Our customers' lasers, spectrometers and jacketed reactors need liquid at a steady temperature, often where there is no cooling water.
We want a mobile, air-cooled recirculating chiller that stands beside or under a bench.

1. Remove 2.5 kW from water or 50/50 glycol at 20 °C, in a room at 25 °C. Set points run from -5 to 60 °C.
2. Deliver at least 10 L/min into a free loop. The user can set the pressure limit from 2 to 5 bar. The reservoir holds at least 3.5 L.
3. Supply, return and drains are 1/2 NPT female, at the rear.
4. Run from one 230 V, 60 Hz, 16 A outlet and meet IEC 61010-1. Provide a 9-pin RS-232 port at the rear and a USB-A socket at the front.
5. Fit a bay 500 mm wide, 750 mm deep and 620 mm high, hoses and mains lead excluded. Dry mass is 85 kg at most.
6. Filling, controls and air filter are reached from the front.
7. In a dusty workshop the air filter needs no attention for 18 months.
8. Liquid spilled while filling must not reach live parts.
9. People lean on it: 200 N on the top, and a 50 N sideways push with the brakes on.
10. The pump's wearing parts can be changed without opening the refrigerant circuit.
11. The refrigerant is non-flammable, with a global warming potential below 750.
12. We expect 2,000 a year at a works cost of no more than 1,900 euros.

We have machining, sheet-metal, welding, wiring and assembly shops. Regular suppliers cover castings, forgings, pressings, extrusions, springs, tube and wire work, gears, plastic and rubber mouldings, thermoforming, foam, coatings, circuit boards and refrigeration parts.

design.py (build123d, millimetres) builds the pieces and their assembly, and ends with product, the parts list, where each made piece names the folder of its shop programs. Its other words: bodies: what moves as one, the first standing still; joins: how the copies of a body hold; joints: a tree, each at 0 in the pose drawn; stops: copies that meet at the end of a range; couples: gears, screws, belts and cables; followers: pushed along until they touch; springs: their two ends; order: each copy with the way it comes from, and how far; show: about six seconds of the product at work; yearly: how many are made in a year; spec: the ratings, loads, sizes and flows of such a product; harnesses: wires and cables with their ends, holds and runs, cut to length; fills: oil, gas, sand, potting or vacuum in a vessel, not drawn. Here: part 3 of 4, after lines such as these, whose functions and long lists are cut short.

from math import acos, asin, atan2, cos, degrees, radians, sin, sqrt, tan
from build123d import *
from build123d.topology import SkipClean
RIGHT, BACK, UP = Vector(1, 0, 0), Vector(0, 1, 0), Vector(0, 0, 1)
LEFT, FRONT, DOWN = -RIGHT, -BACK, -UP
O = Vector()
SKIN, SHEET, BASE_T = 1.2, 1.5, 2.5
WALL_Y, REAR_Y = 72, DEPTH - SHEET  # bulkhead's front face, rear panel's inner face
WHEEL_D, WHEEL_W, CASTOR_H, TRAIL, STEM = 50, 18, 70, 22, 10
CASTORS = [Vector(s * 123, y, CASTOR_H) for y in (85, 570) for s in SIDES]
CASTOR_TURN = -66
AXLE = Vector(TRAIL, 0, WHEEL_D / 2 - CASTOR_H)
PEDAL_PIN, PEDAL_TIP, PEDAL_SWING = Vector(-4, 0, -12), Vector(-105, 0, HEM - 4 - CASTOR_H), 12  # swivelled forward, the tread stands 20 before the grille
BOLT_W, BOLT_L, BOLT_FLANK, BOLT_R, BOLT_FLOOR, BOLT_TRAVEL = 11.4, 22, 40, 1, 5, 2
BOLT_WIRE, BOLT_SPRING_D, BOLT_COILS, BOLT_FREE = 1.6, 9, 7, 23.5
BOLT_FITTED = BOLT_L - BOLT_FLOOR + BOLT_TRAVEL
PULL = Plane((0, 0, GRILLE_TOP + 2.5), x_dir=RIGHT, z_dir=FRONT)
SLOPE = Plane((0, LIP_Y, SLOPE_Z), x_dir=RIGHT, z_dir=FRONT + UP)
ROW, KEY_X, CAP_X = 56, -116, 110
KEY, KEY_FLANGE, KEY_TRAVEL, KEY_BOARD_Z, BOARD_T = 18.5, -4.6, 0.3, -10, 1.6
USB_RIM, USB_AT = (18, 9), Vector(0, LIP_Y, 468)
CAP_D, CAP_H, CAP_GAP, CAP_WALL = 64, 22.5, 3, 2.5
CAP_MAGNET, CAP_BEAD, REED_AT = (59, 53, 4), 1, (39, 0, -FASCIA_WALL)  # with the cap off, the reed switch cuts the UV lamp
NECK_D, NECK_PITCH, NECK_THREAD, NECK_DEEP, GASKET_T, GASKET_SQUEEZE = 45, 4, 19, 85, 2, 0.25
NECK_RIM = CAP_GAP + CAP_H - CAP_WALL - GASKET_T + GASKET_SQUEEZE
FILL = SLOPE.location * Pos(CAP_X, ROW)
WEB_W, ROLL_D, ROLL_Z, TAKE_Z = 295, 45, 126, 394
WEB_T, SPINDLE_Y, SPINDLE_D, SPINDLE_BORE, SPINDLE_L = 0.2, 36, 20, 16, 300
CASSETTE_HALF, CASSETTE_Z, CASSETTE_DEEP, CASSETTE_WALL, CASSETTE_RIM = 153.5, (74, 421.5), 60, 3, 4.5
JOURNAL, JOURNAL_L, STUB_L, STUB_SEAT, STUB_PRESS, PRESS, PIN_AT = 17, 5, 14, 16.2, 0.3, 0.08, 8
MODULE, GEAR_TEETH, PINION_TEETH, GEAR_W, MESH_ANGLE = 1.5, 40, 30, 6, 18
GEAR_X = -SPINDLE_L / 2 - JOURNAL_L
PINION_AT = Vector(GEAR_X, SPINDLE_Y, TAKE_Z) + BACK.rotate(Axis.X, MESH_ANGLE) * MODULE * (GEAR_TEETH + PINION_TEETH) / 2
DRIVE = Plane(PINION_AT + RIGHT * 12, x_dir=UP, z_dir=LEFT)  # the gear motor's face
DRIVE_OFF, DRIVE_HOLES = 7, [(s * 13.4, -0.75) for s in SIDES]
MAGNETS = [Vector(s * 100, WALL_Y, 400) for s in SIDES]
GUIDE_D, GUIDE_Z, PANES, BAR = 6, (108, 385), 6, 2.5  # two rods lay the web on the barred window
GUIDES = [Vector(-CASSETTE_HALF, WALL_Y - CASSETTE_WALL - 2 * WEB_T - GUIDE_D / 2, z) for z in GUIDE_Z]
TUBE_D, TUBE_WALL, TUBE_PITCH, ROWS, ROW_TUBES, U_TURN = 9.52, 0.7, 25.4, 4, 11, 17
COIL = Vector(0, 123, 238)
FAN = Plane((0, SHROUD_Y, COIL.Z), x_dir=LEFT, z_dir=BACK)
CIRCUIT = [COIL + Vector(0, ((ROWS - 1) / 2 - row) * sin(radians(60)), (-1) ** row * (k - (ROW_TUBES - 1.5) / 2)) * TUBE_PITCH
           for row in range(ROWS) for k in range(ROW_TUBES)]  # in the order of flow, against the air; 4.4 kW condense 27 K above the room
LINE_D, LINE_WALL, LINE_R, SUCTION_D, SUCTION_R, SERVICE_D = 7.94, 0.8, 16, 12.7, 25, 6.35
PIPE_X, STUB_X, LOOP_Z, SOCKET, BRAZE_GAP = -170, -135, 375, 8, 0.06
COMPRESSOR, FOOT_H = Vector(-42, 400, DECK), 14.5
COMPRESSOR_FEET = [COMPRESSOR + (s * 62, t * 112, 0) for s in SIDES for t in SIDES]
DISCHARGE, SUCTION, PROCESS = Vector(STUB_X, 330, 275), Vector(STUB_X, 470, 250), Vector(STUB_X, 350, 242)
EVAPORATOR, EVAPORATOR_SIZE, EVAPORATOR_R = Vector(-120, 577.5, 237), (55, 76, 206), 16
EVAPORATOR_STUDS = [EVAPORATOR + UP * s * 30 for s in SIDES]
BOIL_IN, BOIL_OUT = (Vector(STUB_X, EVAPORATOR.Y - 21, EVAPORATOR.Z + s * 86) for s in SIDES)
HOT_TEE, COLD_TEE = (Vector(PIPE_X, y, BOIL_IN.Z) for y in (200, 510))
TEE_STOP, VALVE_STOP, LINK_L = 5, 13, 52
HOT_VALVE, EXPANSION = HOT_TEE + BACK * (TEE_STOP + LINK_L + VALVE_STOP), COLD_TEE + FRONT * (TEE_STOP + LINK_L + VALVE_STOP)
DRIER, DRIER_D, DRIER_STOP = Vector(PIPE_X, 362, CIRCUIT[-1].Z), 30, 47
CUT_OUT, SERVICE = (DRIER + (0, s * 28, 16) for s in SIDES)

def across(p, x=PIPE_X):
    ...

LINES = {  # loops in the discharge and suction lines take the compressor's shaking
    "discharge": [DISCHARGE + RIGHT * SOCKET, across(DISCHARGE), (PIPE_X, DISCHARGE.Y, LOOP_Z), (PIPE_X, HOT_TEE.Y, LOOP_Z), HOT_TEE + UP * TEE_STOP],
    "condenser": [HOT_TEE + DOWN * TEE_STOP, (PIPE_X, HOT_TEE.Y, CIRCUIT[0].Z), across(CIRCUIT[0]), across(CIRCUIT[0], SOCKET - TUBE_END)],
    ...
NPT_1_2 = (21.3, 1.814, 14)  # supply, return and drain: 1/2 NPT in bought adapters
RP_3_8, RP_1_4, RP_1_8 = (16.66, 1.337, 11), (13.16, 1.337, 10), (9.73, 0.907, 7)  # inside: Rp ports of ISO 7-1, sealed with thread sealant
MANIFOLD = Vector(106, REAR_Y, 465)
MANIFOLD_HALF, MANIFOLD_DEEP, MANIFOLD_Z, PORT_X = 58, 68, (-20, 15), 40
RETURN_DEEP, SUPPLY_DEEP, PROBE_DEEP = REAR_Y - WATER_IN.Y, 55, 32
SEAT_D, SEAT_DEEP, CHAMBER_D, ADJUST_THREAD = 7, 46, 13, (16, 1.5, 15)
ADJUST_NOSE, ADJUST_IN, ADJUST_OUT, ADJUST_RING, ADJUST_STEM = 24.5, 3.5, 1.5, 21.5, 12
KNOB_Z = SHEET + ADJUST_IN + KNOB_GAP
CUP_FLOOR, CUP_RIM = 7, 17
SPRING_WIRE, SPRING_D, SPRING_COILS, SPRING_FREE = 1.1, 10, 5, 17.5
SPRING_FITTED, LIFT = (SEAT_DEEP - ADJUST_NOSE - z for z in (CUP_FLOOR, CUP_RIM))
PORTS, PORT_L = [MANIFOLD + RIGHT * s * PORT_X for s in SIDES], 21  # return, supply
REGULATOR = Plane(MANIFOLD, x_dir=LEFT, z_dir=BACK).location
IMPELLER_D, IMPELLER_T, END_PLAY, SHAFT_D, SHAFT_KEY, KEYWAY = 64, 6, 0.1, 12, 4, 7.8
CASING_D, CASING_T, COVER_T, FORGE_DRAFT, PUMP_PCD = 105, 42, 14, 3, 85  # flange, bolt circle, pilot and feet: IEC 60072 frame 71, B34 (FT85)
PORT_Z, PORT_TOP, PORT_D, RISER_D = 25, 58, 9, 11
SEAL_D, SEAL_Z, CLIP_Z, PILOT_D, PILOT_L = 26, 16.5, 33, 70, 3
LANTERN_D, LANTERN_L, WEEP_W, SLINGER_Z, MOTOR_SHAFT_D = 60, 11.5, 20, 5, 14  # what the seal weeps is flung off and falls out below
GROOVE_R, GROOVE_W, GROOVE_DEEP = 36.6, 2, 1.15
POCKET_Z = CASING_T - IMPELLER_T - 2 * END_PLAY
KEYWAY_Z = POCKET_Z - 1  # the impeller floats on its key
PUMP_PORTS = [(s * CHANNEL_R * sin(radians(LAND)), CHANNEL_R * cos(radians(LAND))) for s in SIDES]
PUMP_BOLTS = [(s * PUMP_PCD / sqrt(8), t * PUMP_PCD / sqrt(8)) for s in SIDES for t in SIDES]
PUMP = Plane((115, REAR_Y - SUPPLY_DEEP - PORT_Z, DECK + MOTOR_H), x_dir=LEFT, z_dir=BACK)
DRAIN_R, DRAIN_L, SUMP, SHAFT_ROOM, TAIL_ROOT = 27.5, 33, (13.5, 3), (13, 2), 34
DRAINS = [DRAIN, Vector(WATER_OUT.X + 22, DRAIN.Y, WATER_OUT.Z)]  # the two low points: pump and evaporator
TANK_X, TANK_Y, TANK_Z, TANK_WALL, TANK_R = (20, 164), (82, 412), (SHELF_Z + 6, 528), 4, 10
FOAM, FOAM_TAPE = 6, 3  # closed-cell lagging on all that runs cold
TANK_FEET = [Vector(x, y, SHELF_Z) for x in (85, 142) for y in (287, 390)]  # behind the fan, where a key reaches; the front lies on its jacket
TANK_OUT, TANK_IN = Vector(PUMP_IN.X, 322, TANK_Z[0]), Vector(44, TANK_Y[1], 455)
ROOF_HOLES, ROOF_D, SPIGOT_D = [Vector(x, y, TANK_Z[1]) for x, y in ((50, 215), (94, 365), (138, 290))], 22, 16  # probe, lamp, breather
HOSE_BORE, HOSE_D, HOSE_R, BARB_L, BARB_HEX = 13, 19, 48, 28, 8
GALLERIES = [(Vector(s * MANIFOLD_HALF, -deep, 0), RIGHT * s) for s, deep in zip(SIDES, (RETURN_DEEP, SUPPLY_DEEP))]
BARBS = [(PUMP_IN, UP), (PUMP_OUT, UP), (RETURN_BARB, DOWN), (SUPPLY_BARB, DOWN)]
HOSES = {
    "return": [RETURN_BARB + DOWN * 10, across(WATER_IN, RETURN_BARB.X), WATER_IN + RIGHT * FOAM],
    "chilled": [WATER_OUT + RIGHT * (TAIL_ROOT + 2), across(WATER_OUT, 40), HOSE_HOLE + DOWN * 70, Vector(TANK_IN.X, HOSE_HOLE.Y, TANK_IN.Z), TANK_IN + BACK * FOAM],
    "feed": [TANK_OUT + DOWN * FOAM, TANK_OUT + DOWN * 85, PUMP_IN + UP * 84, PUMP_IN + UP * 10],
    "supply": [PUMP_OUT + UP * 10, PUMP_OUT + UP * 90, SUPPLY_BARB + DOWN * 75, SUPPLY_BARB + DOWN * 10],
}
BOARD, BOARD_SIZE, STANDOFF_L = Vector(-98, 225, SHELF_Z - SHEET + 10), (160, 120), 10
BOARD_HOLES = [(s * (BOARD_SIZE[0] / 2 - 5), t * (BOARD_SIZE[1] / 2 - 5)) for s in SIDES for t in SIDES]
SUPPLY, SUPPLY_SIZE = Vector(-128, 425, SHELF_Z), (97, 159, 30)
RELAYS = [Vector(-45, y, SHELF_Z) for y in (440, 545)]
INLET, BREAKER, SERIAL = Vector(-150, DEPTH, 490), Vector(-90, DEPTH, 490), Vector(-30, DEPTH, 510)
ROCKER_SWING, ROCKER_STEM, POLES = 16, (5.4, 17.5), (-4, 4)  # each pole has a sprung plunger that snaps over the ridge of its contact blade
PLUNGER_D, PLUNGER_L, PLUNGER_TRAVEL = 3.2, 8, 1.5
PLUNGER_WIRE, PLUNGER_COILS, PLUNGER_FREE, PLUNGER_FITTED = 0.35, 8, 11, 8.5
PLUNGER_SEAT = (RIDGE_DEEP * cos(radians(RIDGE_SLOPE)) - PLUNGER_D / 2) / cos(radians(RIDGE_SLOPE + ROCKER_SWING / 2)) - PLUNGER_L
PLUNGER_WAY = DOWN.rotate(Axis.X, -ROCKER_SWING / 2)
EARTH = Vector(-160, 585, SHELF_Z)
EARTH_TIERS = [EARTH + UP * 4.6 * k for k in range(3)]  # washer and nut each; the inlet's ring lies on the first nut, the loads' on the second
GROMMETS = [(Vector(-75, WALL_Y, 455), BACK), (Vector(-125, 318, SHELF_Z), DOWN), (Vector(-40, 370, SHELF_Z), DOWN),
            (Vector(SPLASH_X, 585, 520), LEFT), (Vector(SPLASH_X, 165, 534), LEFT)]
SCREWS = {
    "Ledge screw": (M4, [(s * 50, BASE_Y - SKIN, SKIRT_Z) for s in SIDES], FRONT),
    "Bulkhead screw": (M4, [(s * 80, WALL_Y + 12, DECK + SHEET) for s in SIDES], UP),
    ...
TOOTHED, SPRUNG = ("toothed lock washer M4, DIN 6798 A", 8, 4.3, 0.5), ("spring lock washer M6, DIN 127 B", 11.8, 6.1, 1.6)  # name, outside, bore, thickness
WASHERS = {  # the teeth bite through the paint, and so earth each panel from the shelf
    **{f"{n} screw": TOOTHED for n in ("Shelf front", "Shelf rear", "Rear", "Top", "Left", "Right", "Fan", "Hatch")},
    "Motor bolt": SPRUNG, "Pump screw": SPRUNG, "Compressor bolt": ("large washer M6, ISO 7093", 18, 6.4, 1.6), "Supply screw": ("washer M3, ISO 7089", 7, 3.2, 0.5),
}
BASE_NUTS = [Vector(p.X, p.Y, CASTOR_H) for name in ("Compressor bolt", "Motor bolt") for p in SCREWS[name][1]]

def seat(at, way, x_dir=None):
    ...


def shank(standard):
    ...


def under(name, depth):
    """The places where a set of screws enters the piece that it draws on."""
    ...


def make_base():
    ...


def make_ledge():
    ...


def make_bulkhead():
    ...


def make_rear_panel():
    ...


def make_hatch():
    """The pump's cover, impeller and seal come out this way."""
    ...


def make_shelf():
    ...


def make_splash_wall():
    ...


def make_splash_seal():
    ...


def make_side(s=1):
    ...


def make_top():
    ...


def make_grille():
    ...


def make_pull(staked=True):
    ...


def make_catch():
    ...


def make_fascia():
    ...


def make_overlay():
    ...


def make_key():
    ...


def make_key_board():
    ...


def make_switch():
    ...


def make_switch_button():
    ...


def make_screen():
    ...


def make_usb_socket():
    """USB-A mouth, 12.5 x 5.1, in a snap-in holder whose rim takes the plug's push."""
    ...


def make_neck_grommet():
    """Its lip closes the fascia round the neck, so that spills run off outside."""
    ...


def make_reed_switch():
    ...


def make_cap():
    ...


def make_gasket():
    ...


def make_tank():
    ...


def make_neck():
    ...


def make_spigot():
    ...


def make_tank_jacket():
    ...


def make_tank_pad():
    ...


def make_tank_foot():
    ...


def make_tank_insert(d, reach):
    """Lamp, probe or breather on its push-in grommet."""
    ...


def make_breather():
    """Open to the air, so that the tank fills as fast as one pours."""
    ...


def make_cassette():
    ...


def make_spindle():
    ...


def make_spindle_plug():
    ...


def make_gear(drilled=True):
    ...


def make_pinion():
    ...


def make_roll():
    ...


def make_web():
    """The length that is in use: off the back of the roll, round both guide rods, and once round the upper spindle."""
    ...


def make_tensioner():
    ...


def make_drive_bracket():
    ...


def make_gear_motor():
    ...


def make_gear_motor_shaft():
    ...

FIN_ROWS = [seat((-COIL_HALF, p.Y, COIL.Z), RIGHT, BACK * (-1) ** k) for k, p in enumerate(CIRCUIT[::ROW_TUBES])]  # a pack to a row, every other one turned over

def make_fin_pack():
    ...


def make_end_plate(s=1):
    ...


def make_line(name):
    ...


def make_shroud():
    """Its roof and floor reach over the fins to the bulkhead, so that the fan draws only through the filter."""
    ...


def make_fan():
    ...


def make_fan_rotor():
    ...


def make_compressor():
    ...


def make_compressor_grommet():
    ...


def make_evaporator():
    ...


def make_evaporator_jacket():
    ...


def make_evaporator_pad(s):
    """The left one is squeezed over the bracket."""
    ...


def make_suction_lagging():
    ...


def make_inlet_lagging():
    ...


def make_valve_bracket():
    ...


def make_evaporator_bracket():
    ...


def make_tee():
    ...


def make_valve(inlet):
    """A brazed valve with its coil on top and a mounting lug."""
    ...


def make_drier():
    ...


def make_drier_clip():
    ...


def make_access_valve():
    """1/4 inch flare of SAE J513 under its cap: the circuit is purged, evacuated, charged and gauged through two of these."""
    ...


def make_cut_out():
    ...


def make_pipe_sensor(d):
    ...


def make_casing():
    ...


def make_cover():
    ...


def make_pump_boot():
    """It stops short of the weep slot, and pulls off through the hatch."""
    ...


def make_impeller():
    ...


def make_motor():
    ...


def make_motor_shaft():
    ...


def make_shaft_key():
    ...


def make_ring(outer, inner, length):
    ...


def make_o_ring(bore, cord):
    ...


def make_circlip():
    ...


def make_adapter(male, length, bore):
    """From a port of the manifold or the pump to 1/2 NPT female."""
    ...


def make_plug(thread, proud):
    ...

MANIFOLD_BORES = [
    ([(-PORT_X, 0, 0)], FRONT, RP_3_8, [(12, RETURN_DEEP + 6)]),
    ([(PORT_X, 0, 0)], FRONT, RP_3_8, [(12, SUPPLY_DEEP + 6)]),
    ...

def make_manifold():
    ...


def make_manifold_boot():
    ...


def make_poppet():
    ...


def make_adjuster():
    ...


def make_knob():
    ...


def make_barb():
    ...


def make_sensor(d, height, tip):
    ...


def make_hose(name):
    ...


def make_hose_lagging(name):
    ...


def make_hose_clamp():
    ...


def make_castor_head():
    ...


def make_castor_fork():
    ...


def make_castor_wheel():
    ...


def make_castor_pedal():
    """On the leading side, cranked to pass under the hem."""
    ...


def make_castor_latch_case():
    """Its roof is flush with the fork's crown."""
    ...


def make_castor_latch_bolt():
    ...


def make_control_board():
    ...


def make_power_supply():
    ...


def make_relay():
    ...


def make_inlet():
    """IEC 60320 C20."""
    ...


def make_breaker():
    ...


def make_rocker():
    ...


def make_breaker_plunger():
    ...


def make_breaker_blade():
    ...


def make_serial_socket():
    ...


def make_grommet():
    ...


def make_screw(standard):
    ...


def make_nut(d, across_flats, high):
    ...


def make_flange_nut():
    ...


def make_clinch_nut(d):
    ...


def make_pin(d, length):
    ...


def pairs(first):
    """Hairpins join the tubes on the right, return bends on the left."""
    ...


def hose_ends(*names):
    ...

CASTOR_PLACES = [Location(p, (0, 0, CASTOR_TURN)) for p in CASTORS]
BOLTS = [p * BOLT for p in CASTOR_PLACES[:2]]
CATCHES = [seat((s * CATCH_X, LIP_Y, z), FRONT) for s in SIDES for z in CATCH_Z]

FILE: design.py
KEY_PLACE = SLOPE.location * Pos(KEY_X, ROW)
GEAR_PLACE = seat((GEAR_X, SPINDLE_Y, TAKE_Z), RIGHT, BACK) * Rot(0, 0, MESH_ANGLE)
PINION_PLACE = seat(PINION_AT, RIGHT, BACK) * Rot(0, 0, MESH_ANGLE + 180 / PINION_TEETH)
PLUGS = [seat((s * GEAR_X, SPINDLE_Y, z), RIGHT * s) for s, z in ((-1, TAKE_Z), (-1, ROLL_Z), (1, ROLL_Z))]
PANEL = [seat(p, BACK, LEFT) for p in (INLET, BREAKER, SERIAL)]
PLUNGERS = [PANEL[1] * seat(RIGHT * x + PLUNGER_WAY * PLUNGER_SEAT, PLUNGER_WAY) for x in POLES]
SUCTION_RUN = (LINES["suction"][2] - across(BOIL_OUT)).normalized()
SUCTION_SENSOR = seat(across(BOIL_OUT) + SUCTION_RUN * 80, SUCTION_RUN, RIGHT)
BOIL_SENSOR = seat(COLD_TEE + FRONT * 30, BACK, UP)  # superheat is the suction sensor's reading less this one's
DISCHARGE_SENSOR = seat(across(DISCHARGE) + UP * 36, UP, RIGHT)
PROBE, GAUGE = (MANIFOLD + (PORT_X, -y, MANIFOLD_Z[1]) for y in (PROBE_DEEP, SUPPLY_DEEP))

if __name__ == "__main__":
    def screws(name):
        standard, points, way = SCREWS[name]
        lift = WASHERS[name][3] if name in WASHERS else 0
        return placed(make_screw(standard), [seat(p, way) * Pos(0, 0, lift) for p in points])

    def washers(name):
        _, points, way = SCREWS[name]
        return placed(make_ring(*WASHERS[name][1:]), [seat(p, way) for p in points])

    def placed(piece, places):
        return [(p if isinstance(p, Location) else Pos(p)) * piece for p in places]

    assembly = Compound(children=[
        Pos() * make_base(),  # Base-1
        *placed(make_clinch_nut(6), [seat(p, DOWN) for p in BASE_NUTS]),  # Base nut
        Pos() * make_ledge(),  # Ledge-1
        Pos() * make_bulkhead(),  # Bulkhead-1
        Pos() * make_rear_panel(),  # Rear panel-1
        Pos() * make_hatch(),  # Pump hatch-1
        Pos() * make_shelf(),  # Shelf-1
        Pos() * make_splash_wall(),  # Splash wall-1
        Pos() * make_splash_seal(),  # Splash seal-1
        Pos() * make_side(-1),  # Left side-1
        Pos() * make_side(1),  # Right side-1
        Pos() * make_top(),  # Top-1
        Pos() * make_grille(),  # Grille-1
        PULL.location * make_pull(),  # Pull-1
        *placed(make_catch(), CATCHES),  # Pot magnet
        *placed(make_castor_head(), CASTOR_PLACES),  # Castor head
        *placed(make_castor_fork(), CASTOR_PLACES),  # Castor fork
        *placed(make_castor_wheel(), CASTOR_PLACES),  # Castor wheel
        *placed(make_castor_pedal(), CASTOR_PLACES[:2]),  # Castor pedal
        *placed(make_castor_latch_case(), CASTOR_PLACES[:2]),  # Castor latch case
        *placed(make_castor_latch_bolt(), BOLTS),  # Castor latch bolt
        *placed(make_ring(BOLT_SPRING_D, BOLT_SPRING_D - 2 * BOLT_WIRE, BOLT_FITTED), [p * Pos(0, 0, BOLT_FLOOR) for p in BOLTS]),  # Castor latch spring
        *placed(make_flange_nut(), [p + UP * BASE_T for p in CASTORS]),  # Castor nut
        SLOPE.location * make_fascia(),  # Fascia-1
        SLOPE.location * make_overlay(),  # Overlay-1
        SLOPE.location * make_screen(),  # Display-1
        KEY_PLACE * make_key(),  # Power key-1
        KEY_PLACE * Pos(0, 0, KEY_BOARD_Z - BOARD_T) * make_key_board(),  # Key board-1
        KEY_PLACE * Pos(0, 0, KEY_BOARD_Z) * make_switch(),  # Key switch-1
        KEY_PLACE * Pos(0, 0, KEY_BOARD_Z) * make_switch_button(),  # Key switch button-1
        Pos(USB_AT) * make_usb_socket(),  # USB socket-1
        FILL * Pos(0, 0, CAP_GAP) * make_cap(),  # Cap-1
        FILL * Pos(0, 0, NECK_RIM - GASKET_SQUEEZE) * make_gasket(),  # Cap gasket-1
        FILL * Pos(0, 0, CAP_GAP + CAP_BEAD) * make_ring(*CAP_MAGNET),  # Cap magnet-1
        FILL * Pos(REED_AT) * make_reed_switch(),  # Reed switch-1
        FILL * make_neck_grommet(),  # Neck grommet-1
        FILL * make_neck(),  # Filler neck-1
        Pos() * make_tank(),  # Tank-1
        *placed(make_spigot(), [seat(TANK_IN, BACK), seat(TANK_OUT, DOWN)]),  # Spigot
        Pos() * make_tank_jacket(),  # Tank jacket-1
        *placed(make_tank_pad(), [Plane.YZ.offset(x).location for x in (TANK_X[0] - FOAM, TANK_X[1])]),  # Tank pad
        *placed(make_tank_foot(), TANK_FEET),  # Tank foot
        Pos(ROOF_HOLES[0]) * make_tank_insert(8, 100),  # Level probe-1
        Pos(ROOF_HOLES[1]) * make_tank_insert(16, 95),  # UV lamp-1
        Pos(ROOF_HOLES[2]) * make_breather(),  # Breather-1
        Pos() * make_cassette(),  # Cassette frame-1
        *placed(make_pin(12, 3), [seat(p, FRONT) for p in MAGNETS]),  # Cassette magnet
        *placed(make_spindle(), [Pos(0, 0, z - TAKE_Z) * GEAR_PLACE * Pos(0, 0, JOURNAL_L) for z in (TAKE_Z, ROLL_Z)]),  # Spindle
        *placed(make_spindle_plug(), PLUGS),  # Spindle plug
        GEAR_PLACE * make_gear(),  # Spindle gear-1
        GEAR_PLACE * seat((-10, 0, JOURNAL_L + PIN_AT), RIGHT) * make_ring(3 + PRESS, 1.8, SPINDLE_D),  # Gear pin-1
        seat((0, SPINDLE_Y, ROLL_Z), RIGHT) * make_roll(),  # Filter roll-1
        *placed(make_pin(GUIDE_D, 2 * CASSETTE_HALF), [seat(p, RIGHT) for p in GUIDES]),  # Guide rod
        Pos() * make_web(),  # Filter web-1
        Pos() * make_tensioner(),  # Tensioner-1
        Pos() * make_drive_bracket(),  # Drive bracket-1
        DRIVE.location * make_gear_motor(),  # Filter motor-1
        PINION_PLACE * Pos(0, 0, 12) * Rot(180, 0, 0) * make_gear_motor_shaft(),  # Filter motor shaft-1
        PINION_PLACE * make_pinion(),  # Pinion-1
        *placed(make_fin_pack(), FIN_ROWS),  # Fin pack
        Pos(COIL) * make_end_plate(-1),  # Left end plate-1
        Pos(COIL) * make_end_plate(1),  # Right end plate-1
        *placed(make_line("hairpin"), pairs(0)),  # Hairpin
        *placed(make_line("return"), pairs(1)),  # Return bend
        Pos() * make_shroud(),  # Shroud-1
        *placed(make_clinch_nut(4), [seat(p, FRONT) for p in under("Fan screw", 4 + SHEET)[0]]),  # Clinch nut
        FAN.location * make_fan(),  # Fan-1
        FAN.location * make_fan_rotor(),  # Fan rotor-1
        Pos(COMPRESSOR) * make_compressor(),  # Compressor-1
        *placed(make_compressor_grommet(), COMPRESSOR_FEET),  # Compressor grommet
        Pos(EVAPORATOR) * make_evaporator(),  # Evaporator-1
        Pos(EVAPORATOR) * make_evaporator_jacket(),  # Evaporator jacket-1
        seat(EVAPORATOR + LEFT * FOAM, RIGHT, BACK) * make_evaporator_pad(-1),  # Left evaporator pad-1

        seat(EVAPORATOR + RIGHT * EVAPORATOR_SIZE[0], RIGHT, BACK) * make_evaporator_pad(1),  # Right evaporator pad-1
        Pos() * make_evaporator_bracket(),  # Evaporator bracket-1
        *placed(make_nut(6, 10, 5.2), [seat(p + LEFT * SHEET, LEFT) for p in EVAPORATOR_STUDS]),  # Evaporator nut
        Pos() * make_line("discharge"),  # Discharge line-1
        Pos() * make_line("condenser"),  # Condenser line-1
        Pos() * make_line("liquid"),  # Liquid line-1
        Pos() * make_line("valve"),  # Valve line-1
        Pos() * make_line("hot gas"),  # Hot gas line-1
        Pos() * make_line("evaporator"),  # Evaporator line-1
        Pos() * make_line("suction"),  # Suction line-1
        *placed(make_line("link"), [seat(HOT_TEE + BACK * TEE_STOP, BACK), seat(COLD_TEE + FRONT * TEE_STOP, FRONT)]),  # Link tube
        *placed(make_tee(), [seat(HOT_TEE, UP, BACK), seat(COLD_TEE, BACK, UP)]),  # Tee
        Pos(HOT_VALVE) * make_valve(FRONT),  # Hot gas valve-1
        Pos(EXPANSION) * make_valve(DOWN),  # Expansion valve-1
        Pos(DRIER) * make_drier(),  # Drier-1
        Pos(CUT_OUT) * make_cut_out(),  # Pressure switch-1
        *placed(make_access_valve(), [Pos(SERVICE), seat(PROCESS + RIGHT * SOCKET, LEFT)]),  # Access valve
        Pos() * make_valve_bracket(),  # Valve bracket-1
        Pos(DRIER) * make_drier_clip(),  # Drier clip-1
        Pos() * make_suction_lagging(),  # Suction lagging-1
        Pos() * make_inlet_lagging(),  # Inlet lagging-1
        BOIL_SENSOR * make_pipe_sensor(LINE_D),  # Evaporator sensor-1
        DISCHARGE_SENSOR * make_pipe_sensor(LINE_D),  # Discharge sensor-1
        SUCTION_SENSOR * make_pipe_sensor(SUCTION_D),  # Suction sensor-1
        PUMP.location * make_motor(),  # Pump motor-1
        PUMP.location * make_motor_shaft(),  # Pump motor shaft-1
        PUMP.location * Pos(0, 0, SLINGER_Z) * make_ring(28, SHAFT_D - 0.6, 2),  # Slinger-1
        PUMP.location * make_casing(),  # Pump casing-1
        PUMP.location * Pos(0, 0, SEAL_Z) * make_ring(SEAL_D + 0.6, SEAL_D - 3, 6),  # Seal cup-1
        PUMP.location * Pos(0, 0, SEAL_Z) * make_ring(SEAL_D - 3, SHAFT_D + 1, 6),  # Seal seat-1
        PUMP.location * Pos(0, 0, SEAL_Z + 6) * make_ring(22, SHAFT_D, CLIP_Z - SEAL_Z - 6),  # Seal head-1
        PUMP.location * Pos(0, 0, CLIP_Z) * make_circlip(),  # Seal circlip-1
        PUMP.location * Pos(0, 0, KEYWAY_Z) * make_shaft_key(),  # Shaft key-1
        PUMP.location * Pos(0, 0, POCKET_Z + END_PLAY) * make_impeller(),  # Impeller-1
        PUMP.location * Pos(0, 0, CASING_T - GROOVE_DEEP / 2) * make_o_ring(72, 1.5),  # Cover O-ring-1
        PUMP.location * Pos(0, 0, CASING_T) * Rot(0, 180, 0) * make_cover(),  # Pump cover-1
        PUMP.location * make_pump_boot(),  # Pump boot-1
        *placed(make_adapter(RP_1_4, DRAIN_L, 7), [seat(p, BACK, LEFT) for p in DRAINS]),  # Drain stub
        *placed(make_plug(NPT_1_2, 4), [seat(p + BACK * DRAIN_L, BACK, LEFT) for p in DRAINS]),  # Drain plug
        Pos(MANIFOLD) * make_manifold(),  # Manifold-1
        Pos(MANIFOLD) * make_manifold_boot(),  # Manifold boot-1
        *placed(make_adapter(RP_3_8, PORT_L, 10), [seat(p, BACK) for p in PORTS]),  # Port adapter
        REGULATOR * Pos(0, 0, -SEAT_DEEP) * make_poppet(),  # Poppet-1
        REGULATOR * Pos(0, 0, CUP_FLOOR - SEAT_DEEP) * make_ring(SPRING_D, SPRING_D - 2 * SPRING_WIRE, SPRING_FITTED),  # Regulator spring-1
        REGULATOR * make_adjuster(),  # Adjuster-1
        REGULATOR * Pos(0, 0, -ADJUST_RING) * make_o_ring(10.5, 1.5),  # Adjuster O-ring-1
        REGULATOR * Pos(0, 0, KNOB_Z) * make_knob(),  # Adjuster knob-1
        *placed(make_plug(RP_1_4, 2), [seat(MANIFOLD + at, way) for at, way in GALLERIES]),  # Gallery plug
        Pos(PROBE) * make_sensor(9, 20, 12),  # Temperature probe-1
        Pos(GAUGE) * make_sensor(16, 42, 6),  # Pressure sensor-1
        *placed(make_barb(), [seat(*b) for b in BARBS]),  # Hose barb
        Pos() * make_hose("return"),  # Return hose-1
        Pos() * make_hose("chilled"),  # Chilled hose-1
        Pos() * make_hose("feed"),  # Feed hose-1
        Pos() * make_hose("supply"),  # Supply hose-1
        Pos() * make_hose_lagging("return"),  # Return lagging-1
        Pos() * make_hose_lagging("chilled"),  # Chilled lagging-1
        Pos() * make_hose_lagging("feed"),  # Feed lagging-1
        Pos() * make_hose_lagging("supply"),  # Supply lagging-1
        *placed(make_hose_clamp(), hose_ends(*HOSES)),  # Hose clamp
        Pos(BOARD) * make_control_board(),  # Control board-1
        *placed(make_ring(4.2, 3, STANDOFF_L), [BOARD + (x, y, -STANDOFF_L) for x, y in BOARD_HOLES]),  # Standoff
        Pos(SUPPLY) * make_power_supply(),  # Power supply-1
        *placed(make_relay(), RELAYS),  # Relay
        PANEL[0] * make_inlet(),  # Mains inlet-1
        PANEL[1] * make_breaker(),  # Breaker-1
        PANEL[1] * make_rocker(),  # Breaker rocker-1
        *placed(make_breaker_blade(), [PANEL[1] * Pos(x, 0) for x in POLES]),  # Breaker blade
        *placed(make_breaker_plunger(), PLUNGERS),  # Breaker plunger
        *placed(make_ring(PLUNGER_D, PLUNGER_D - 2 * PLUNGER_WIRE, PLUNGER_FITTED), [p * Pos(0, 0, -PLUNGER_FITTED) for p in PLUNGERS]),  # Breaker spring
        PANEL[2] * make_serial_socket(),  # Serial socket-1
        Pos(EARTH + DOWN * SHEET) * make_pin(4, 16),  # Earth stud-1
        *placed(make_nut(4, 7, 3.2), [p + UP * TOOTHED[3] for p in EARTH_TIERS]),  # Earth nut
        *placed(make_ring(*TOOTHED[1:]), EARTH_TIERS),  # Earth washer
        *placed(make_grommet(), [seat(*g) for g in GROMMETS]),  # Grommet
        *screws("Ledge screw"),  # Ledge screw
        *screws("Bulkhead screw"),  # Bulkhead screw
        *screws("Rear screw"),  # Rear screw
        *screws("Shelf front screw"),  # Shelf front screw
        *screws("Shelf rear screw"),  # Shelf rear screw
        *screws("Top screw"),  # Top screw
        *screws("Left screw"),  # Left screw
        *screws("Right screw"),  # Right screw
        *screws("Condenser screw"),  # Condenser screw
        *screws("Shroud screw"),  # Shroud screw
        *screws("Fan screw"),  # Fan screw
        *screws("Evaporator screw"),  # Evaporator screw
        *screws("Drive bracket screw"),  # Drive bracket screw
        *screws("Splash wall screw"),  # Splash wall screw
        *screws("Relay screw"),  # Relay screw
        *screws("Tank screw"),  # Tank screw
        *screws("Hatch screw"),  # Hatch screw
        *screws("Valve bracket screw"),  # Valve bracket screw
        *screws("Valve screw"),  # Valve screw
        *screws("Manifold screw"),  # Manifold screw
        *screws("Compressor bolt"),  # Compressor bolt
        *screws("Motor bolt"),  # Motor bolt
        *screws("Pump screw"),  # Pump screw
        *screws("Drive screw"),  # Drive screw
        *screws("Supply screw"),  # Supply screw
        *screws("Board screw"),  # Board screw
        *screws("Fascia screw"),  # Fascia screw
        *screws("Screen screw"),  # Screen screw
        *screws("Key board screw"),  # Key board screw
        *screws("Tensioner screw"),  # Tensioner screw
        *washers("Shelf front screw"),  # Shelf front screw washer
        *washers("Shelf rear screw"),  # Shelf rear screw washer
        *washers("Rear screw"),  # Rear screw washer
        *washers("Top screw"),  # Top screw washer
        *washers("Left screw"),  # Left screw washer
        *washers("Right screw"),  # Right screw washer
        *washers("Fan screw"),  # Fan screw washer
        *washers("Hatch screw"),  # Hatch screw washer
        *washers("Motor bolt"),  # Motor bolt washer
        *washers("Pump screw"),  # Pump screw washer
        *washers("Compressor bolt"),  # Compressor bolt washer
        *washers("Supply screw"),  # Supply screw washer
    ])


# The product
GREY, PALE, BLACK = "#c9c9cb paint", "#dcdbdc plastic", "black paint"


def made(folder, material, finish, **more):
    return {"folder": folder, "material": material, "finish": finish, **more}


def bought(name, material, finish, grams, **more):
    return {"bought": name, "material": material, "finish": finish, "grams": grams, **more}


def washer(name, outer, bore, t):
    return bought(name, "steel", "zinc steel", round((outer ** 2 - bore ** 2) * t / 162, 2))


def spring_force(wire, outer, coils, squeeze, travel):
    """A steel coil spring's rating, as fitted and at the end of its travel."""
    rate = 81500 * wire ** 4 / (8 * (outer - wire) ** 3 * coils)
    return f"{rate * squeeze:.3g} to {rate * (squeeze + travel):.3g} N"


def thread(male, size, start, way=UP, length=None):
    start = Vector(start)
    return {"male": male, "d": size[0], "pitch": size[1], "from": start, "to": start + way * (length or size[2])}


def each(name, count):
    return [f"{name}-{k + 1}" for k in range(count)]


def put(copies, way=UP, travel=600, **more):
    return {"put": [copies] if isinstance(copies, str) else copies, "from": way, "travel": travel, **more}


def along(copies, *path):
    return {"put": [copies] if isinstance(copies, str) else copies, "path": list(path)}


def laid(copies, how="threaded"):
    return {"put": copies, "in_place": how}


def drive(*names):
    return [put(each(piece, len(SCREWS[n][1])), SCREWS[n][2], shank(SCREWS[n][0])[1] + 2) for n in names for piece in [f"{n} washer"] * (n in WASHERS) + [n]]


def group(name, *steps):
    return {"group": name, "steps": list(steps)}


def joint(name, kind, at, axis, on="frame", **more):
    return {"name": name, "type": kind, "on": on, "moves": name, "at": at, "axis": axis, **more}


def act(name, joint, grip, at, by, *curve):
    return {"act": name, "joint": joint, "from": curve[0][0], "to": curve[-1][0], "grip": grip, "at": at, "hold": "Base-1", "by": by, "curve": curve, "source": "worked"}


def point(place, *local):
    return (place * Pos(*local)).position


def heading(place, way):
    return point(place, way) - place.position


OUT = SLOPE.z_dir
CAP_THREAD = (NECK_D, NECK_PITCH, 14)
BOLT_FORCE = spring_force(BOLT_WIRE, BOLT_SPRING_D, BOLT_COILS, BOLT_FREE - BOLT_FITTED, BOLT_TRAVEL)
PLUNGER_FORCE = spring_force(PLUNGER_WIRE, PLUNGER_D, PLUNGER_COILS, PLUNGER_FREE - PLUNGER_FITTED, PLUNGER_TRAVEL)
CASTOR = f"swivel castor 50 x 18, stem M10 x 15, 40 kg, front pair with leading brake, latch spring {BOLT_FORCE}"
GEAR_MOTOR = "geared DC motor 24 V 4 W, 35 rpm, 0.7 N m, D shaft 6 mm"
AXIAL_FAN = "axial fan 250 mm, 24 V 105 W, 1900 m3/h, speed-controlled, with guard"
PUMP_MOTOR = "single-phase pump motor 230 V 250 W, 3450 rpm, IEC 71 B34, with keyed stainless pump shaft, capacitor and thermal cut-out"
FACE_SEAL = "mechanical face seal 12 mm, carbon on ceramic, EPDM, sprung"
TACT = "tactile switch 6 x 6 x 5, 0.3 mm, surface mount, 2.6 N"
ROCKER = f"rocker circuit breaker 2-pole 16 A 250 V, snap-in, plunger springs {PLUNGER_FORCE}"
HOSE = "braided EPDM hose 13 x 19, 12 bar"
LAGGING = "closed-cell foam pipe insulation {} x 6, slit and self-sealing"

PIECES = {
    "Base": made("base", "structural steel S355", BLACK),
    "Ledge": made("ledge", "steel DC01", BLACK),
    "Bulkhead": made("bulkhead", "steel DC01", BLACK),
    "Rear panel": made("rear_panel", "steel DC01", GREY),
    "Pump hatch": made("pump_hatch", "steel DC01", GREY),
    "Shelf": made("shelf", "galvanised steel DX51D", "zinc steel"),
    "Splash wall": made("splash_wall", "galvanised steel DX51D", "zinc steel"),
    "Left side": made("left_side", "steel DC01", GREY),
    "Right side": made("right_side", "steel DC01", GREY),
    "Top": made("top", "steel DC01", "#d8d8da paint"),
    "Grille": made("grille", "steel DC01", GREY),
    "Pull": made("pull", "ABS", "black plastic", set=True),
    "Fascia": made("fascia", "ABS V0", PALE),
    "Overlay": made("overlay", "PC", "#e2e1e0 plastic", flexible=True),
    "Power key": made("power_key", "ABS", PALE),
    "Key board": made("key_board", "FR4", "green"),
    "Cap": made("cap", "PP", "#d6d5d6 plastic", threads=[thread(False, CAP_THREAD, (0, 0, 2.5), length=15)]),
    "Cap gasket": made("cap_gasket", "rubber EPDM", "black rubber"),
    "Filler neck": made("filler_neck", "HDPE", "black plastic", threads=[thread(True, CAP_THREAD, (0, 0, NECK_RIM), DOWN, NECK_THREAD)]),
    "Tank": made("tank", "HDPE", "black plastic"),
    **{n: made(n.lower().replace(" ", "_"), "foam", "dark grey", flexible=True) for n in ("Tank jacket", "Evaporator jacket")},
    **{n: made(n.lower().replace(" ", "_"), "foam", "dark grey") for n in ("Tank pad", "Left evaporator pad", "Right evaporator pad", "Pump boot", "Manifold boot")},
    "Cassette frame": made("cassette_frame", "ABS", "black plastic"),
    "Spindle": made("spindle", "aluminium 6063-T6", "aluminium"),
    "Guide rod": made("guide_rod", "aluminium 6063-T6", "aluminium"),
    "Spindle plug": made("spindle_plug", "acetal (POM)", "black plastic"),
    "Spindle gear": made("spindle_gear", "acetal (POM)", "black plastic"),
    "Pinion": made("pinion", "PA6", "black plastic"),
    "Tensioner": made("tensioner", "spring steel", "blackened steel", flexible=True),
    "Drive bracket": made("drive_bracket", "galvanised steel DX51D", "zinc steel"),
    "Fin pack": made("fin_pack", "aluminium 3003-H14", "aluminium"),
    "Left end plate": made("left_end_plate", "galvanised steel DX51D", "zinc steel"),
    "Right end plate": made("right_end_plate", "galvanised steel DX51D", "zinc steel"),
    "Hairpin": made("hairpin", "copper", "copper"),
    "Return bend": made("return_bend", "copper", "copper"),
    "Shroud": made("shroud", "galvanised steel DX51D", "zinc steel"),
    "Valve bracket": made("valve_bracket", "galvanised steel DX51D", "zinc steel"),
    "Evaporator bracket": made("evaporator_bracket", "galvanised steel DX51D", "zinc steel"),
    **{f"{n} line": made(f"{n} line".lower().replace(" ", "_"), "copper", "copper")
       for n in ("Discharge", "Condenser", "Liquid", "Valve", "Hot gas", "Evaporator", "Suction")},
    "Link tube": made("link_tube", "copper", "copper"),
    "Pump casing": made("pump_casing", "brass CW617N", "brass", threads=[thread(False, RP_3_8, (x, PORT_TOP, PORT_Z), FRONT) for x, _ in PUMP_PORTS]),
    "Pump cover": made("pump_cover", "brass CW617N", "brass", threads=[thread(False, RP_1_4, (0, -DRAIN_R, -COVER_T))]),
    "Impeller": made("impeller", "phosphor bronze", "bronze"),
    "Manifold": made("manifold", "brass C360", "brass", threads=[thread(False, t, p, way) for points, way, t, _ in MANIFOLD_BORES for p in points]),
    "Poppet": made("poppet", "acetal (POM)", "white plastic"),
    "Regulator spring": made("regulator_spring", "stainless steel 304", "stainless"),
    "Adjuster": made("adjuster", "brass C360", "brass", threads=[thread(True, ADJUST_THREAD, (0, 0, -11), length=11 - ADJUST_OUT)]),
    "Control board": made("control_board", "FR4", "green"),
    "Pot magnet": bought("ferrite pot magnet 13 mm, 10 N, stud M4", "steel", "zinc steel", 6, threads=[thread(True, (4, 0.7, 6), O, DOWN)]),
    "Castor head": bought(CASTOR, "steel", "zinc steel", 37, threads=[thread(True, (STEM, 1.5, 15), O)]),
    "Castor fork": bought(CASTOR, "steel", "blackened steel", 62),
    "Castor wheel": bought(CASTOR, "rubber", "black rubber", 32),
    "Castor pedal": bought(CASTOR, "steel", "blackened steel", 82),
    "Castor latch case": bought(CASTOR, "steel", "blackened steel", 30),
    "Castor latch bolt": bought(CASTOR, "hardened steel", "blackened steel", 11),
    "Castor latch spring": bought(CASTOR, "spring steel", "zinc steel", 3.3),
    "Display": bought("TFT touch display module 4.3 inch, serial, USB host, 5 V 1.5 W", "glass", "#d9d6f2 plastic", 110),
    "Key switch": bought(TACT, "PA6", "black plastic", 0.25),
    "Key switch button": bought(TACT, "acetal (POM)", "grey plastic", 0.03),
    "USB socket": bought("USB-A panel socket, snap-in, with lead", "PA6", "#3a3a3e plastic", 6),
    "Spigot": bought("spin-weld hose barb 13 mm, HDPE", "HDPE", "black plastic", 4),
    "Tank foot": bought("spin-weld boss with a brass insert M4, HDPE", "HDPE", "black plastic", 2, threads=[thread(False, (4, 0.7, 5.3), O)]),
    "Level probe": bought("capacitive level sensor 5 V with push-in EPDM grommet", "rubber EPDM", "black rubber", 25),
    "UV lamp": bought("UV-C lamp 24 V 3 W in a quartz sleeve, with push-in EPDM grommet", "rubber EPDM", "light grey", 45),
    "Breather": bought("open breather plug, bore 10 mm, push-in, EPDM", "rubber EPDM", "black rubber", 6),
    "Neck grommet": bought("push-in pipe grommet, hole 51 mm, pipe 45 mm", "rubber EPDM", "black rubber", 2.5, flexible=True),
    "Splash seal": bought("self-adhesive EPDM sponge strip 6 x 10", "foam", "black rubber", 5),
    "Cap magnet": bought("ferrite ring magnet 59 x 53 x 4, axially magnetised", "ferrite", "dark grey", 10),
    "Reed switch": bought("reed switch, normally open, 100 V 0.5 A, self-adhesive, with leads", "ABS", "black plastic", 2),
    "Cassette magnet": {"bought": "MAGNET 12x3"},
    "Gear pin": bought("slotted spring pin ISO 8752 3 x 20", "spring steel", "blackened steel", 0.7),
    "Filter roll": bought("spunbonded polyester filter medium, roll 295 mm x 6.2 m", "fabric", "white", 120),
    "Filter web": bought("spunbonded polyester filter medium, its running length", "fabric", "#85879a", 8, flexible=True),  # one piece with the roll
    "Filter motor": bought(GEAR_MOTOR, "steel", "zinc steel", 163, threads=[thread(False, (3, 0.5, 3.2), p, DOWN) for p in DRIVE_HOLES]),
    "Filter motor shaft": bought(GEAR_MOTOR, "steel", "steel", 7),
    "Fan": bought(AXIAL_FAN, "PA6-GF30", "black plastic", 1500),
    "Fan rotor": bought(AXIAL_FAN, "PA6-GF30", "black plastic", 700),
    "Compressor": bought("hermetic compressor 1 hp, R513A, 230 V 1500 W, with start kit and thermal cut-out", "steel", "black paint", 21500),
    "Compressor grommet": bought("compressor mounting grommet with steel sleeve", "rubber NR", "black rubber", 18),
    "Evaporator": bought("brazed plate evaporator 76 x 206, 20 plates, 3 kW, 30 bar, with sockets, hose tails, drain port and studs", "stainless steel 316", "stainless", 1780,
                         threads=[thread(True, (6, 1, 12), p - EVAPORATOR, LEFT) for p in EVAPORATOR_STUDS] + [thread(False, RP_1_4, DRAINS[1] - EVAPORATOR, FRONT)]),
    "Tee": bought("copper brazing tee 5/16 inch", "copper", "copper", 9),
    "Hot gas valve": bought("refrigerant solenoid valve 5/16 inch, 24 V 8 W", "brass CW617N", "brass", 220),
    "Expansion valve": bought("stepper expansion valve 5/16 inch, orifice 1.6 mm, 24 V 4 W", "brass CW617N", "brass", 190),
    "Drier": bought("filter drier 5/16 inch with two service branches", "copper", "copper", 110),
    "Drier clip": bought("P-clip 30 x 12, DIN 3016, stainless", "stainless steel 304", "stainless", 8, flexible=True),
    "Access valve": bought("refrigerant access valve 1/4 inch SAE, with Schrader core, cap and brazing tube", "brass CW617N", "brass", 22),
    "Suction lagging": bought(LAGGING.format(13), "foam", "dark grey", 10, flexible=True),
    "Inlet lagging": bought("self-adhesive closed-cell foam insulating tape 50 x 3", "foam", "dark grey", 2, flexible=True),
    "Evaporator sensor": bought("NTC temperature sensor 10k on a pipe clip 8 mm", "stainless steel 304", "stainless", 5),
    "Pressure switch": bought("high-pressure switch 20 bar, brazed, normally closed", "brass CW617N", "brass", 45),
    "Discharge sensor": bought("NTC temperature sensor 10k on a pipe clip 8 mm", "stainless steel 304", "stainless", 5),
    "Suction sensor": bought("NTC temperature sensor 10k on a pipe clip 13 mm", "stainless steel 304", "stainless", 6),
    "Pump motor": bought(PUMP_MOTOR, "aluminium", "dark grey paint", 6400, threads=[thread(False, (6, 1, 14), p, DOWN) for p in PUMP_BOLTS]),
    "Pump motor shaft": bought(PUMP_MOTOR, "stainless steel 316", "stainless", 80),
    "Slinger": bought("rubber slinger washer 12 x 28 x 2", "rubber NBR", "black rubber", 1.2),
    "Seal cup": bought(FACE_SEAL, "rubber EPDM", "black rubber", 1),
    "Seal seat": bought(FACE_SEAL, "ceramic", "white", 7),
    "Seal head": bought(FACE_SEAL, "stainless steel 316", "stainless", 12),
    "Seal circlip": bought("shaft circlip DIN 471 12 x 1, stainless", "stainless steel 316", "stainless", 0.5),
    "Shaft key": bought("parallel key 4 x 4 x 7, stainless", "stainless steel 316", "stainless", 0.8),
    "Cover O-ring": {"bought": "ORING 72x1.5", "material": "rubber EPDM"},
    "Adjuster O-ring": {"bought": "ORING 10.5x1.5", "material": "rubber EPDM"},
    "Adjuster knob": bought("control knob for shaft 6 mm knurled 18T, 15 x 16, black", "ABS", "black plastic", 1.9),
    "Drain stub": bought("long adapter fitting R1/4 male to 1/2 NPT female", "brass C360", "brass", 125,
                         threads=[thread(True, RP_1_4, UP, DOWN, 9), thread(False, NPT_1_2, UP * DRAIN_L, DOWN)]),
    "Port adapter": bought("adapter fitting R3/8 male to 1/2 NPT female", "brass C360", "brass", 65,
                           threads=[thread(True, RP_3_8, UP, DOWN, 10), thread(False, NPT_1_2, UP * PORT_L, DOWN)]),
    "Drain plug": bought("taper plug 1/2 NPT, square head", "brass C360", "brass", 50, threads=[thread(True, NPT_1_2, UP * 4, DOWN, 15)]),
    "Gallery plug": bought("taper plug R1/4, square head", "brass C360", "brass", 15, threads=[thread(True, RP_1_4, UP * 2, DOWN, 9)]),
    "Temperature probe": bought("NTC temperature sensor 10k, R1/8", "stainless steel 316", "stainless", 18, threads=[thread(True, RP_1_8, UP, DOWN, 6.5)]),
    "Pressure sensor": bought("pressure sensor 0 to 10 bar, 5 V, R1/8", "stainless steel 316", "stainless", 40, threads=[thread(True, RP_1_8, UP, DOWN, 6.5)]),
    "Hose barb": bought("hose barb fitting R3/8, hose 13 mm", "brass C360", "brass", 42, threads=[thread(True, RP_3_8, UP, DOWN, 10)]),
    **{f"{n.title()} hose": bought(HOSE, "rubber EPDM", "black rubber", grams, tube=HOSE_D, flexible=True) for n, grams in zip(HOSES, (45, 95, 80, 50))},
    **{f"{n.title()} lagging": bought(LAGGING.format(HOSE_D), "foam", "dark grey", grams, flexible=True) for n, grams in zip(HOSES, (7, 15, 13, 8))},
    "Hose clamp": bought("worm-drive hose clamp 12 to 22 mm, stainless", "stainless steel 304", "stainless", 5, flexible=True),
    "Power supply": bought("enclosed power supply 230 V to 24 V 150 W, fused", "aluminium", "aluminium", 480,
                           threads=[thread(False, (3, 0.5, 2), p - SUPPLY) for p in under("Supply screw", SHEET)[0]]),
    "Relay": bought("power relay 2-pole 30 A 250 V, coil 24 V 1.7 W, flange, 6.3 mm tabs", "PBT-GF30", "black plastic", 86),
    "Mains inlet": bought("IEC appliance inlet C20, 16 A 250 V, snap-in", "PA6", "black plastic", 22),
    "Breaker": bought(ROCKER, "PA6", "black plastic", 40),
    "Breaker rocker": bought(ROCKER, "PA6", "black plastic", 4),
    "Breaker blade": bought(ROCKER, "brass C260", "brass", 0.4),
    "Breaker plunger": bought(ROCKER, "PA6", "white plastic", 0.08),
    "Breaker spring": bought(ROCKER, "spring steel", "steel", 0.07),
    "Serial socket": bought("D-sub socket 9-pin in a snap-in holder", "PA6", "black plastic", 10),
    "Grommet": bought("push-in cable grommet, hole 20 mm, bore 15 mm", "rubber CR", "black rubber", 1.6, flexible=True),
    "Castor nut": bought("serrated flange nut M10, class 8, DIN 6923", "steel", "zinc steel", 13, threads=[thread(False, (STEM, 1.5, 10), O)]),
    "Evaporator nut": {"bought": "ISO4032 M6"},
    "Earth nut": {"bought": "ISO4032 M4"},
    "Earth washer": washer(*TOOTHED),
    "Earth stud": {"bought": "STUD M4x16"},
    "Clinch nut": {"bought": "CLINCH M4"},
    "Base nut": {"bought": "CLINCH M6"},
    "Standoff": {"bought": "STANDOFF M3x10"},
    **{name: {"bought": standard} for name, (standard, _, _) in SCREWS.items()},
    **{f"{name} washer": washer(*kind) for name, kind in WASHERS.items()},
}

HAIRPINS, RETURNS = each("Hairpin", len(CIRCUIT) // 2), each("Return bend", len(CIRCUIT) // 2 - 1)
HOT_LINE = ["Compressor-1", "Discharge line-1", "Tee-1", "Condenser line-1"]
COLD_LINE = ["Liquid line-1", "Drier-1", "Valve line-1", "Expansion valve-1", "Link tube-2", "Tee-2", "Evaporator line-1", "Evaporator-1", "Suction line-1", "Compressor-1"]
LOOP = HOT_LINE + [c for pair in zip(HAIRPINS, RETURNS) for c in pair] + HAIRPINS[-1:] + COLD_LINE
BYPASS = ["Tee-1", "Link tube-1", "Hot gas valve-1", "Hot gas line-1", "Tee-2"]
BRANCHES = [["Pressure switch-1", "Drier-1", "Access valve-1"], ["Compressor-1", "Access valve-2"]]
EVAPORATOR_FOAM = ["Evaporator jacket-1", "Left evaporator pad-1", "Right evaporator pad-1"]
HOSE_JOINTS = [("Return", "Hose barb-3"), ("Return", "Evaporator-1"), ("Chilled", "Evaporator-1"), ("Chilled", "Spigot-1"),
               ("Feed", "Spigot-2"), ("Feed", "Hose barb-1"), ("Supply", "Hose barb-2"), ("Supply", "Hose barb-4")]
JOINS = [
    *[[a, b, "solder"] for run in (LOOP, BYPASS, *BRANCHES) for a, b in zip(run, run[1:])],  # torch-brazed under nitrogen, not soft-soldered
    *[[tube, c, "crimp"] for tube in HAIRPINS for c in ("Left end plate-1", "Right end plate-1")],  # the tubes are expanded into plates and collars
    *[[tube, pack, "crimp"] for k, pack in enumerate(each("Fin pack", ROWS)) for tube in HAIRPINS[k * ROW_TUBES // 2:((k + 1) * ROW_TUBES + 1) // 2]],
    *[[c, "Tank-1", "weld"] for c in ("Filler neck-1", "Spigot-1", "Spigot-2", *each("Tank foot", 4))],  # spin welds
    *[[c, "Tank-1", "snap"] for c in ("Level probe-1", "UV lamp-1", "Breather-1")],
    *[[c, "Rear panel-1", "snap"] for c in ("Mains inlet-1", "Breaker-1", "Serial socket-1")],
    *[[c, b, "snap"] for c, b in zip(each("Grommet", 5), ("Bulkhead-1", "Shelf-1", "Shelf-1", "Splash wall-1", "Splash wall-1"))],
    *[[c, "Shelf-1", "press"] for c in each("Standoff", 4) + ["Earth stud-1"]],  # these and the nuts below are clinched
    *[[c, "Shroud-1", "press"] for c in each("Clinch nut", 4)],
    *[[c, "Base-1", "press"] for c in each("Base nut", 8)],
    *[[c, "Cassette frame-1", "glue"] for c in each("Cassette magnet", 2)],
    *[[f"{hose} hose-1", c, "clamp"] for k, (hose, tail) in enumerate(HOSE_JOINTS) for c in (tail, f"Hose clamp-{k + 1}")],
    *[[c, "Tank jacket-1", "glue"] for c in each("Tank pad", 2)],
    *[[c, "Evaporator-1", "glue"] for c in EVAPORATOR_FOAM],
    *[[f"{n.title()} lagging-1", f"{n.title()} hose-1", "glue"] for n in HOSES],
    *[[c, "Cassette frame-1", "glue"] for c in each("Guide rod", 2)],
    ["Suction lagging-1", "Suction line-1", "glue"], ["Inlet lagging-1", "Evaporator line-1", "glue"], ["Manifold boot-1", "Manifold-1", "glue"], ["Pump boot-1", "Pump cover-1", "press"],
    ["Splash seal-1", "Shelf-1", "glue"], ["Neck grommet-1", "Fascia-1", "snap"], ["Reed switch-1", "Fascia-1", "glue"], ["Cap magnet-1", "Cap-1", "snap"],
    ["Drier clip-1", "Drier-1", "clamp"], ["Evaporator sensor-1", "Link tube-2", "snap"], ["Slinger-1", "Pump motor shaft-1", "press"], ["Adjuster knob-1", "Adjuster-1", "press"],
    ["Pull-1", "Grille-1", "stake"], ["Overlay-1", "Fascia-1", "glue"], ["USB socket-1", "Fascia-1", "snap"], ["Key switch-1", "Key board-1", "solder"],
    ["Cap gasket-1", "Cap-1", "press"], ["Pinion-1", "Filter motor shaft-1", "press"], ["Gear pin-1", "Spindle-1", "press"],
    ["Spindle gear-1", "Spindle-1", "press"], ["Spindle plug-1", "Spindle-1", "press"], ["Spindle plug-2", "Spindle-2", "press"], ["Spindle plug-3", "Spindle-2", "press"],
    ["Filter roll-1", "Spindle-2", "glue"], ["Seal cup-1", "Pump casing-1", "press"], ["Seal circlip-1", "Pump motor shaft-1", "snap"],
    ["Seal head-1", "Pump motor shaft-1", "press"],  # its rubber bellows grips the shaft, and its spring bears on the circlip
    ["Discharge sensor-1", "Discharge line-1", "snap"], ["Suction sensor-1", "Suction line-1", "snap"],
]

BODIES = {
    "frame": ["Base-1"],
    "cap": ["Cap-1", "Cap gasket-1", "Cap magnet-1"],
    "key": ["Power key-1"],
    "switch": ["Key switch button-1"],
    "grille": ["Grille-1", "Pull-1"],
    "cassette": ["Cassette frame-1", "Tensioner-1", "Filter web-1", *each("Guide rod", 2), *each("Cassette magnet", 2), *each("Tensioner screw", 3)],
    "take-up": ["Spindle-1", "Spindle gear-1", "Gear pin-1", "Spindle plug-1"],
    "roll": ["Spindle-2", "Filter roll-1", "Spindle plug-2", "Spindle plug-3"],
    "advance": ["Filter motor shaft-1", "Pinion-1"],
    "fan": ["Fan rotor-1"],
    "pump": ["Pump motor shaft-1", "Impeller-1", "Shaft key-1", "Seal head-1", "Seal circlip-1", "Slinger-1"],
    "pressure": ["Adjuster-1", "Adjuster O-ring-1", "Adjuster knob-1"],
    "bypass": ["Poppet-1"],
    **{f"drain {k}": [f"Drain plug-{k}"] for k in (1, 2)},
    "breaker": ["Breaker rocker-1", *each("Breaker spring", 2)],
    **{f"plunger {k}": [f"Breaker plunger-{k}"] for k in (1, 2)},
    **{f"swivel {k}": [f"Castor {part}-{k}" for part in ("fork", "latch case", "latch spring")[:3 if k < 3 else 1]] for k in range(1, 5)},
    **{f"wheel {k}": [f"Castor wheel-{k}"] for k in range(1, 5)},
    **{f"brake {k}": [f"Castor pedal-{k}"] for k in range(1, 3)},
    **{f"latch {k}": [f"Castor latch bolt-{k}"] for k in (1, 2)},
}
TURNS_IN, TURNS_OUT = (360 * travel / ADJUST_THREAD[1] for travel in (ADJUST_IN, ADJUST_OUT))

JOINTS = [
    joint("cap", "screw", FILL.position, OUT, pitch=NECK_PITCH, range=[0, 1800], comes_out=True, holds_by=["Cap gasket-1", "Filler neck-1"]),
    joint("key", "slide", KEY_PLACE.position, -OUT, range=[0, KEY_TRAVEL]),
    joint("switch", "slide", KEY_PLACE.position, -OUT, range=[0, KEY_TRAVEL], holds_by=["Key switch button-1", "Key switch-1"]),  # its dome returns the key
    joint("grille", "slide", PULL.origin, FRONT, range=[0, 120], comes_out=True, holds_by=["Pot magnet-2", "Grille-1"]),
    joint("cassette", "slide", (0, WALL_Y, COIL.Z), FRONT, range=[0, 90], comes_out=True, after={"grille": 120}, holds_by=["Cassette magnet-1", "Bulkhead-1"]),
    joint("take-up", "hinge", (0, SPINDLE_Y, TAKE_Z), RIGHT, "cassette"),
    joint("roll", "hinge", (0, SPINDLE_Y, ROLL_Z), RIGHT, "cassette", holds_by=["Tensioner-1", "Filter roll-1"]),
    joint("advance", "hinge", PINION_AT, RIGHT),
    joint("fan", "hinge", FAN.origin, BACK),
    joint("pump", "hinge", PUMP.origin, BACK),
    joint("pressure", "screw", MANIFOLD, FRONT, pitch=ADJUST_THREAD[1], range=[-TURNS_OUT, TURNS_IN], holds_by=["Adjuster O-ring-1", "Manifold-1"]),
    joint("bypass", "slide", MANIFOLD, BACK, range=[0, LIFT], holds_by="load"),  # the spring shuts it, supply pressure lifts it
    *[joint(f"drain {k}", "screw", p, BACK, pitch=NPT_1_2[1], range=[0, 2340], comes_out=True) for k, p in enumerate(DRAINS, 1)],
    joint("breaker", "hinge", BREAKER, LEFT, range=[0, ROCKER_SWING], holds_by=["Breaker plunger-1", "Breaker blade-1"]),
    *[joint(f"plunger {k}", "slide", p.position, heading(p, DOWN), "breaker", range=[0, PLUNGER_TRAVEL]) for k, p in enumerate(PLUNGERS, 1)],
    *[joint(f"swivel {k}", "hinge", p.position, UP) for k, p in enumerate(CASTOR_PLACES, 1)],
    *[joint(f"wheel {k}", "hinge", point(p, AXLE), heading(p, BACK), f"swivel {k}") for k, p in enumerate(CASTOR_PLACES, 1)],
    *[joint(f"brake {k}", "hinge", point(p, PEDAL_PIN), heading(p, FRONT), f"swivel {k}", range=[0, PEDAL_SWING], after={f"swivel {k}": 90 - CASTOR_TURN},
            holds_by=[f"Castor pedal-{k}", f"Castor latch bolt-{k}"])
      for k, p in enumerate(CASTOR_PLACES[:2], 1)],
    *[joint(f"latch {k}", "slide", p.position, heading(p, UP), f"swivel {k}", range=[0, BOLT_TRAVEL]) for k, p in enumerate(BOLTS, 1)],
]

ORDER = [
    put("Base-1"), put(each("Base nut", 8), DOWN, 10),
    *[put([f"Castor {part}-{k}" for part in ("head", "fork", "wheel", "pedal", "latch case", "latch bolt", "latch spring")[:7 if k < 3 else 3]], DOWN, 60) for k in range(1, 5)],
    put(each("Castor nut", 4), UP, 20),
    put("Ledge-1", FRONT, 40), put("Bulkhead-1", UP, 40), *drive("Ledge screw", "Bulkhead screw"),
    group("condenser", *[put(c, FRONT, 20) for c in each("Fin pack", ROWS)], put("Right end plate-1", RIGHT, 20), put("Left end plate-1", LEFT, 20), put(HAIRPINS, RIGHT, 320), put(RETURNS, LEFT, 20)),
    put("@condenser", BACK), *drive("Condenser screw"),
    group("shroud", put("Shroud-1"), put(each("Clinch nut", 4), FRONT, 40)),
    put("@shroud", BACK), *drive("Shroud screw"), put(["Fan-1", "Fan rotor-1"], BACK, 500), *drive("Fan screw"),
    group("pump", put(["Pump motor-1", "Pump motor shaft-1"]), put("Slinger-1", BACK, 50), put("Pump casing-1", BACK, 50), put(["Seal cup-1", "Seal seat-1"], BACK, 40), put("Seal head-1", BACK, 40),
          put("Seal circlip-1", BACK, 20), put("Shaft key-1", BACK, 20), put("Impeller-1", BACK, 20), put("Cover O-ring-1", BACK, 20), put("Pump cover-1", BACK, 20), *drive("Pump screw"),
          put(each("Hose barb", 2), UP, 20), put("Pump boot-1", BACK, 60)),
    put("@pump"), put("Valve bracket-1", LEFT, 80), *drive("Motor bolt", "Valve bracket screw"),
    group("compressor", put("Compressor-1"), put(each("Compressor grommet", 4), DOWN, 30)),
    put("@compressor"), *drive("Compressor bolt"),
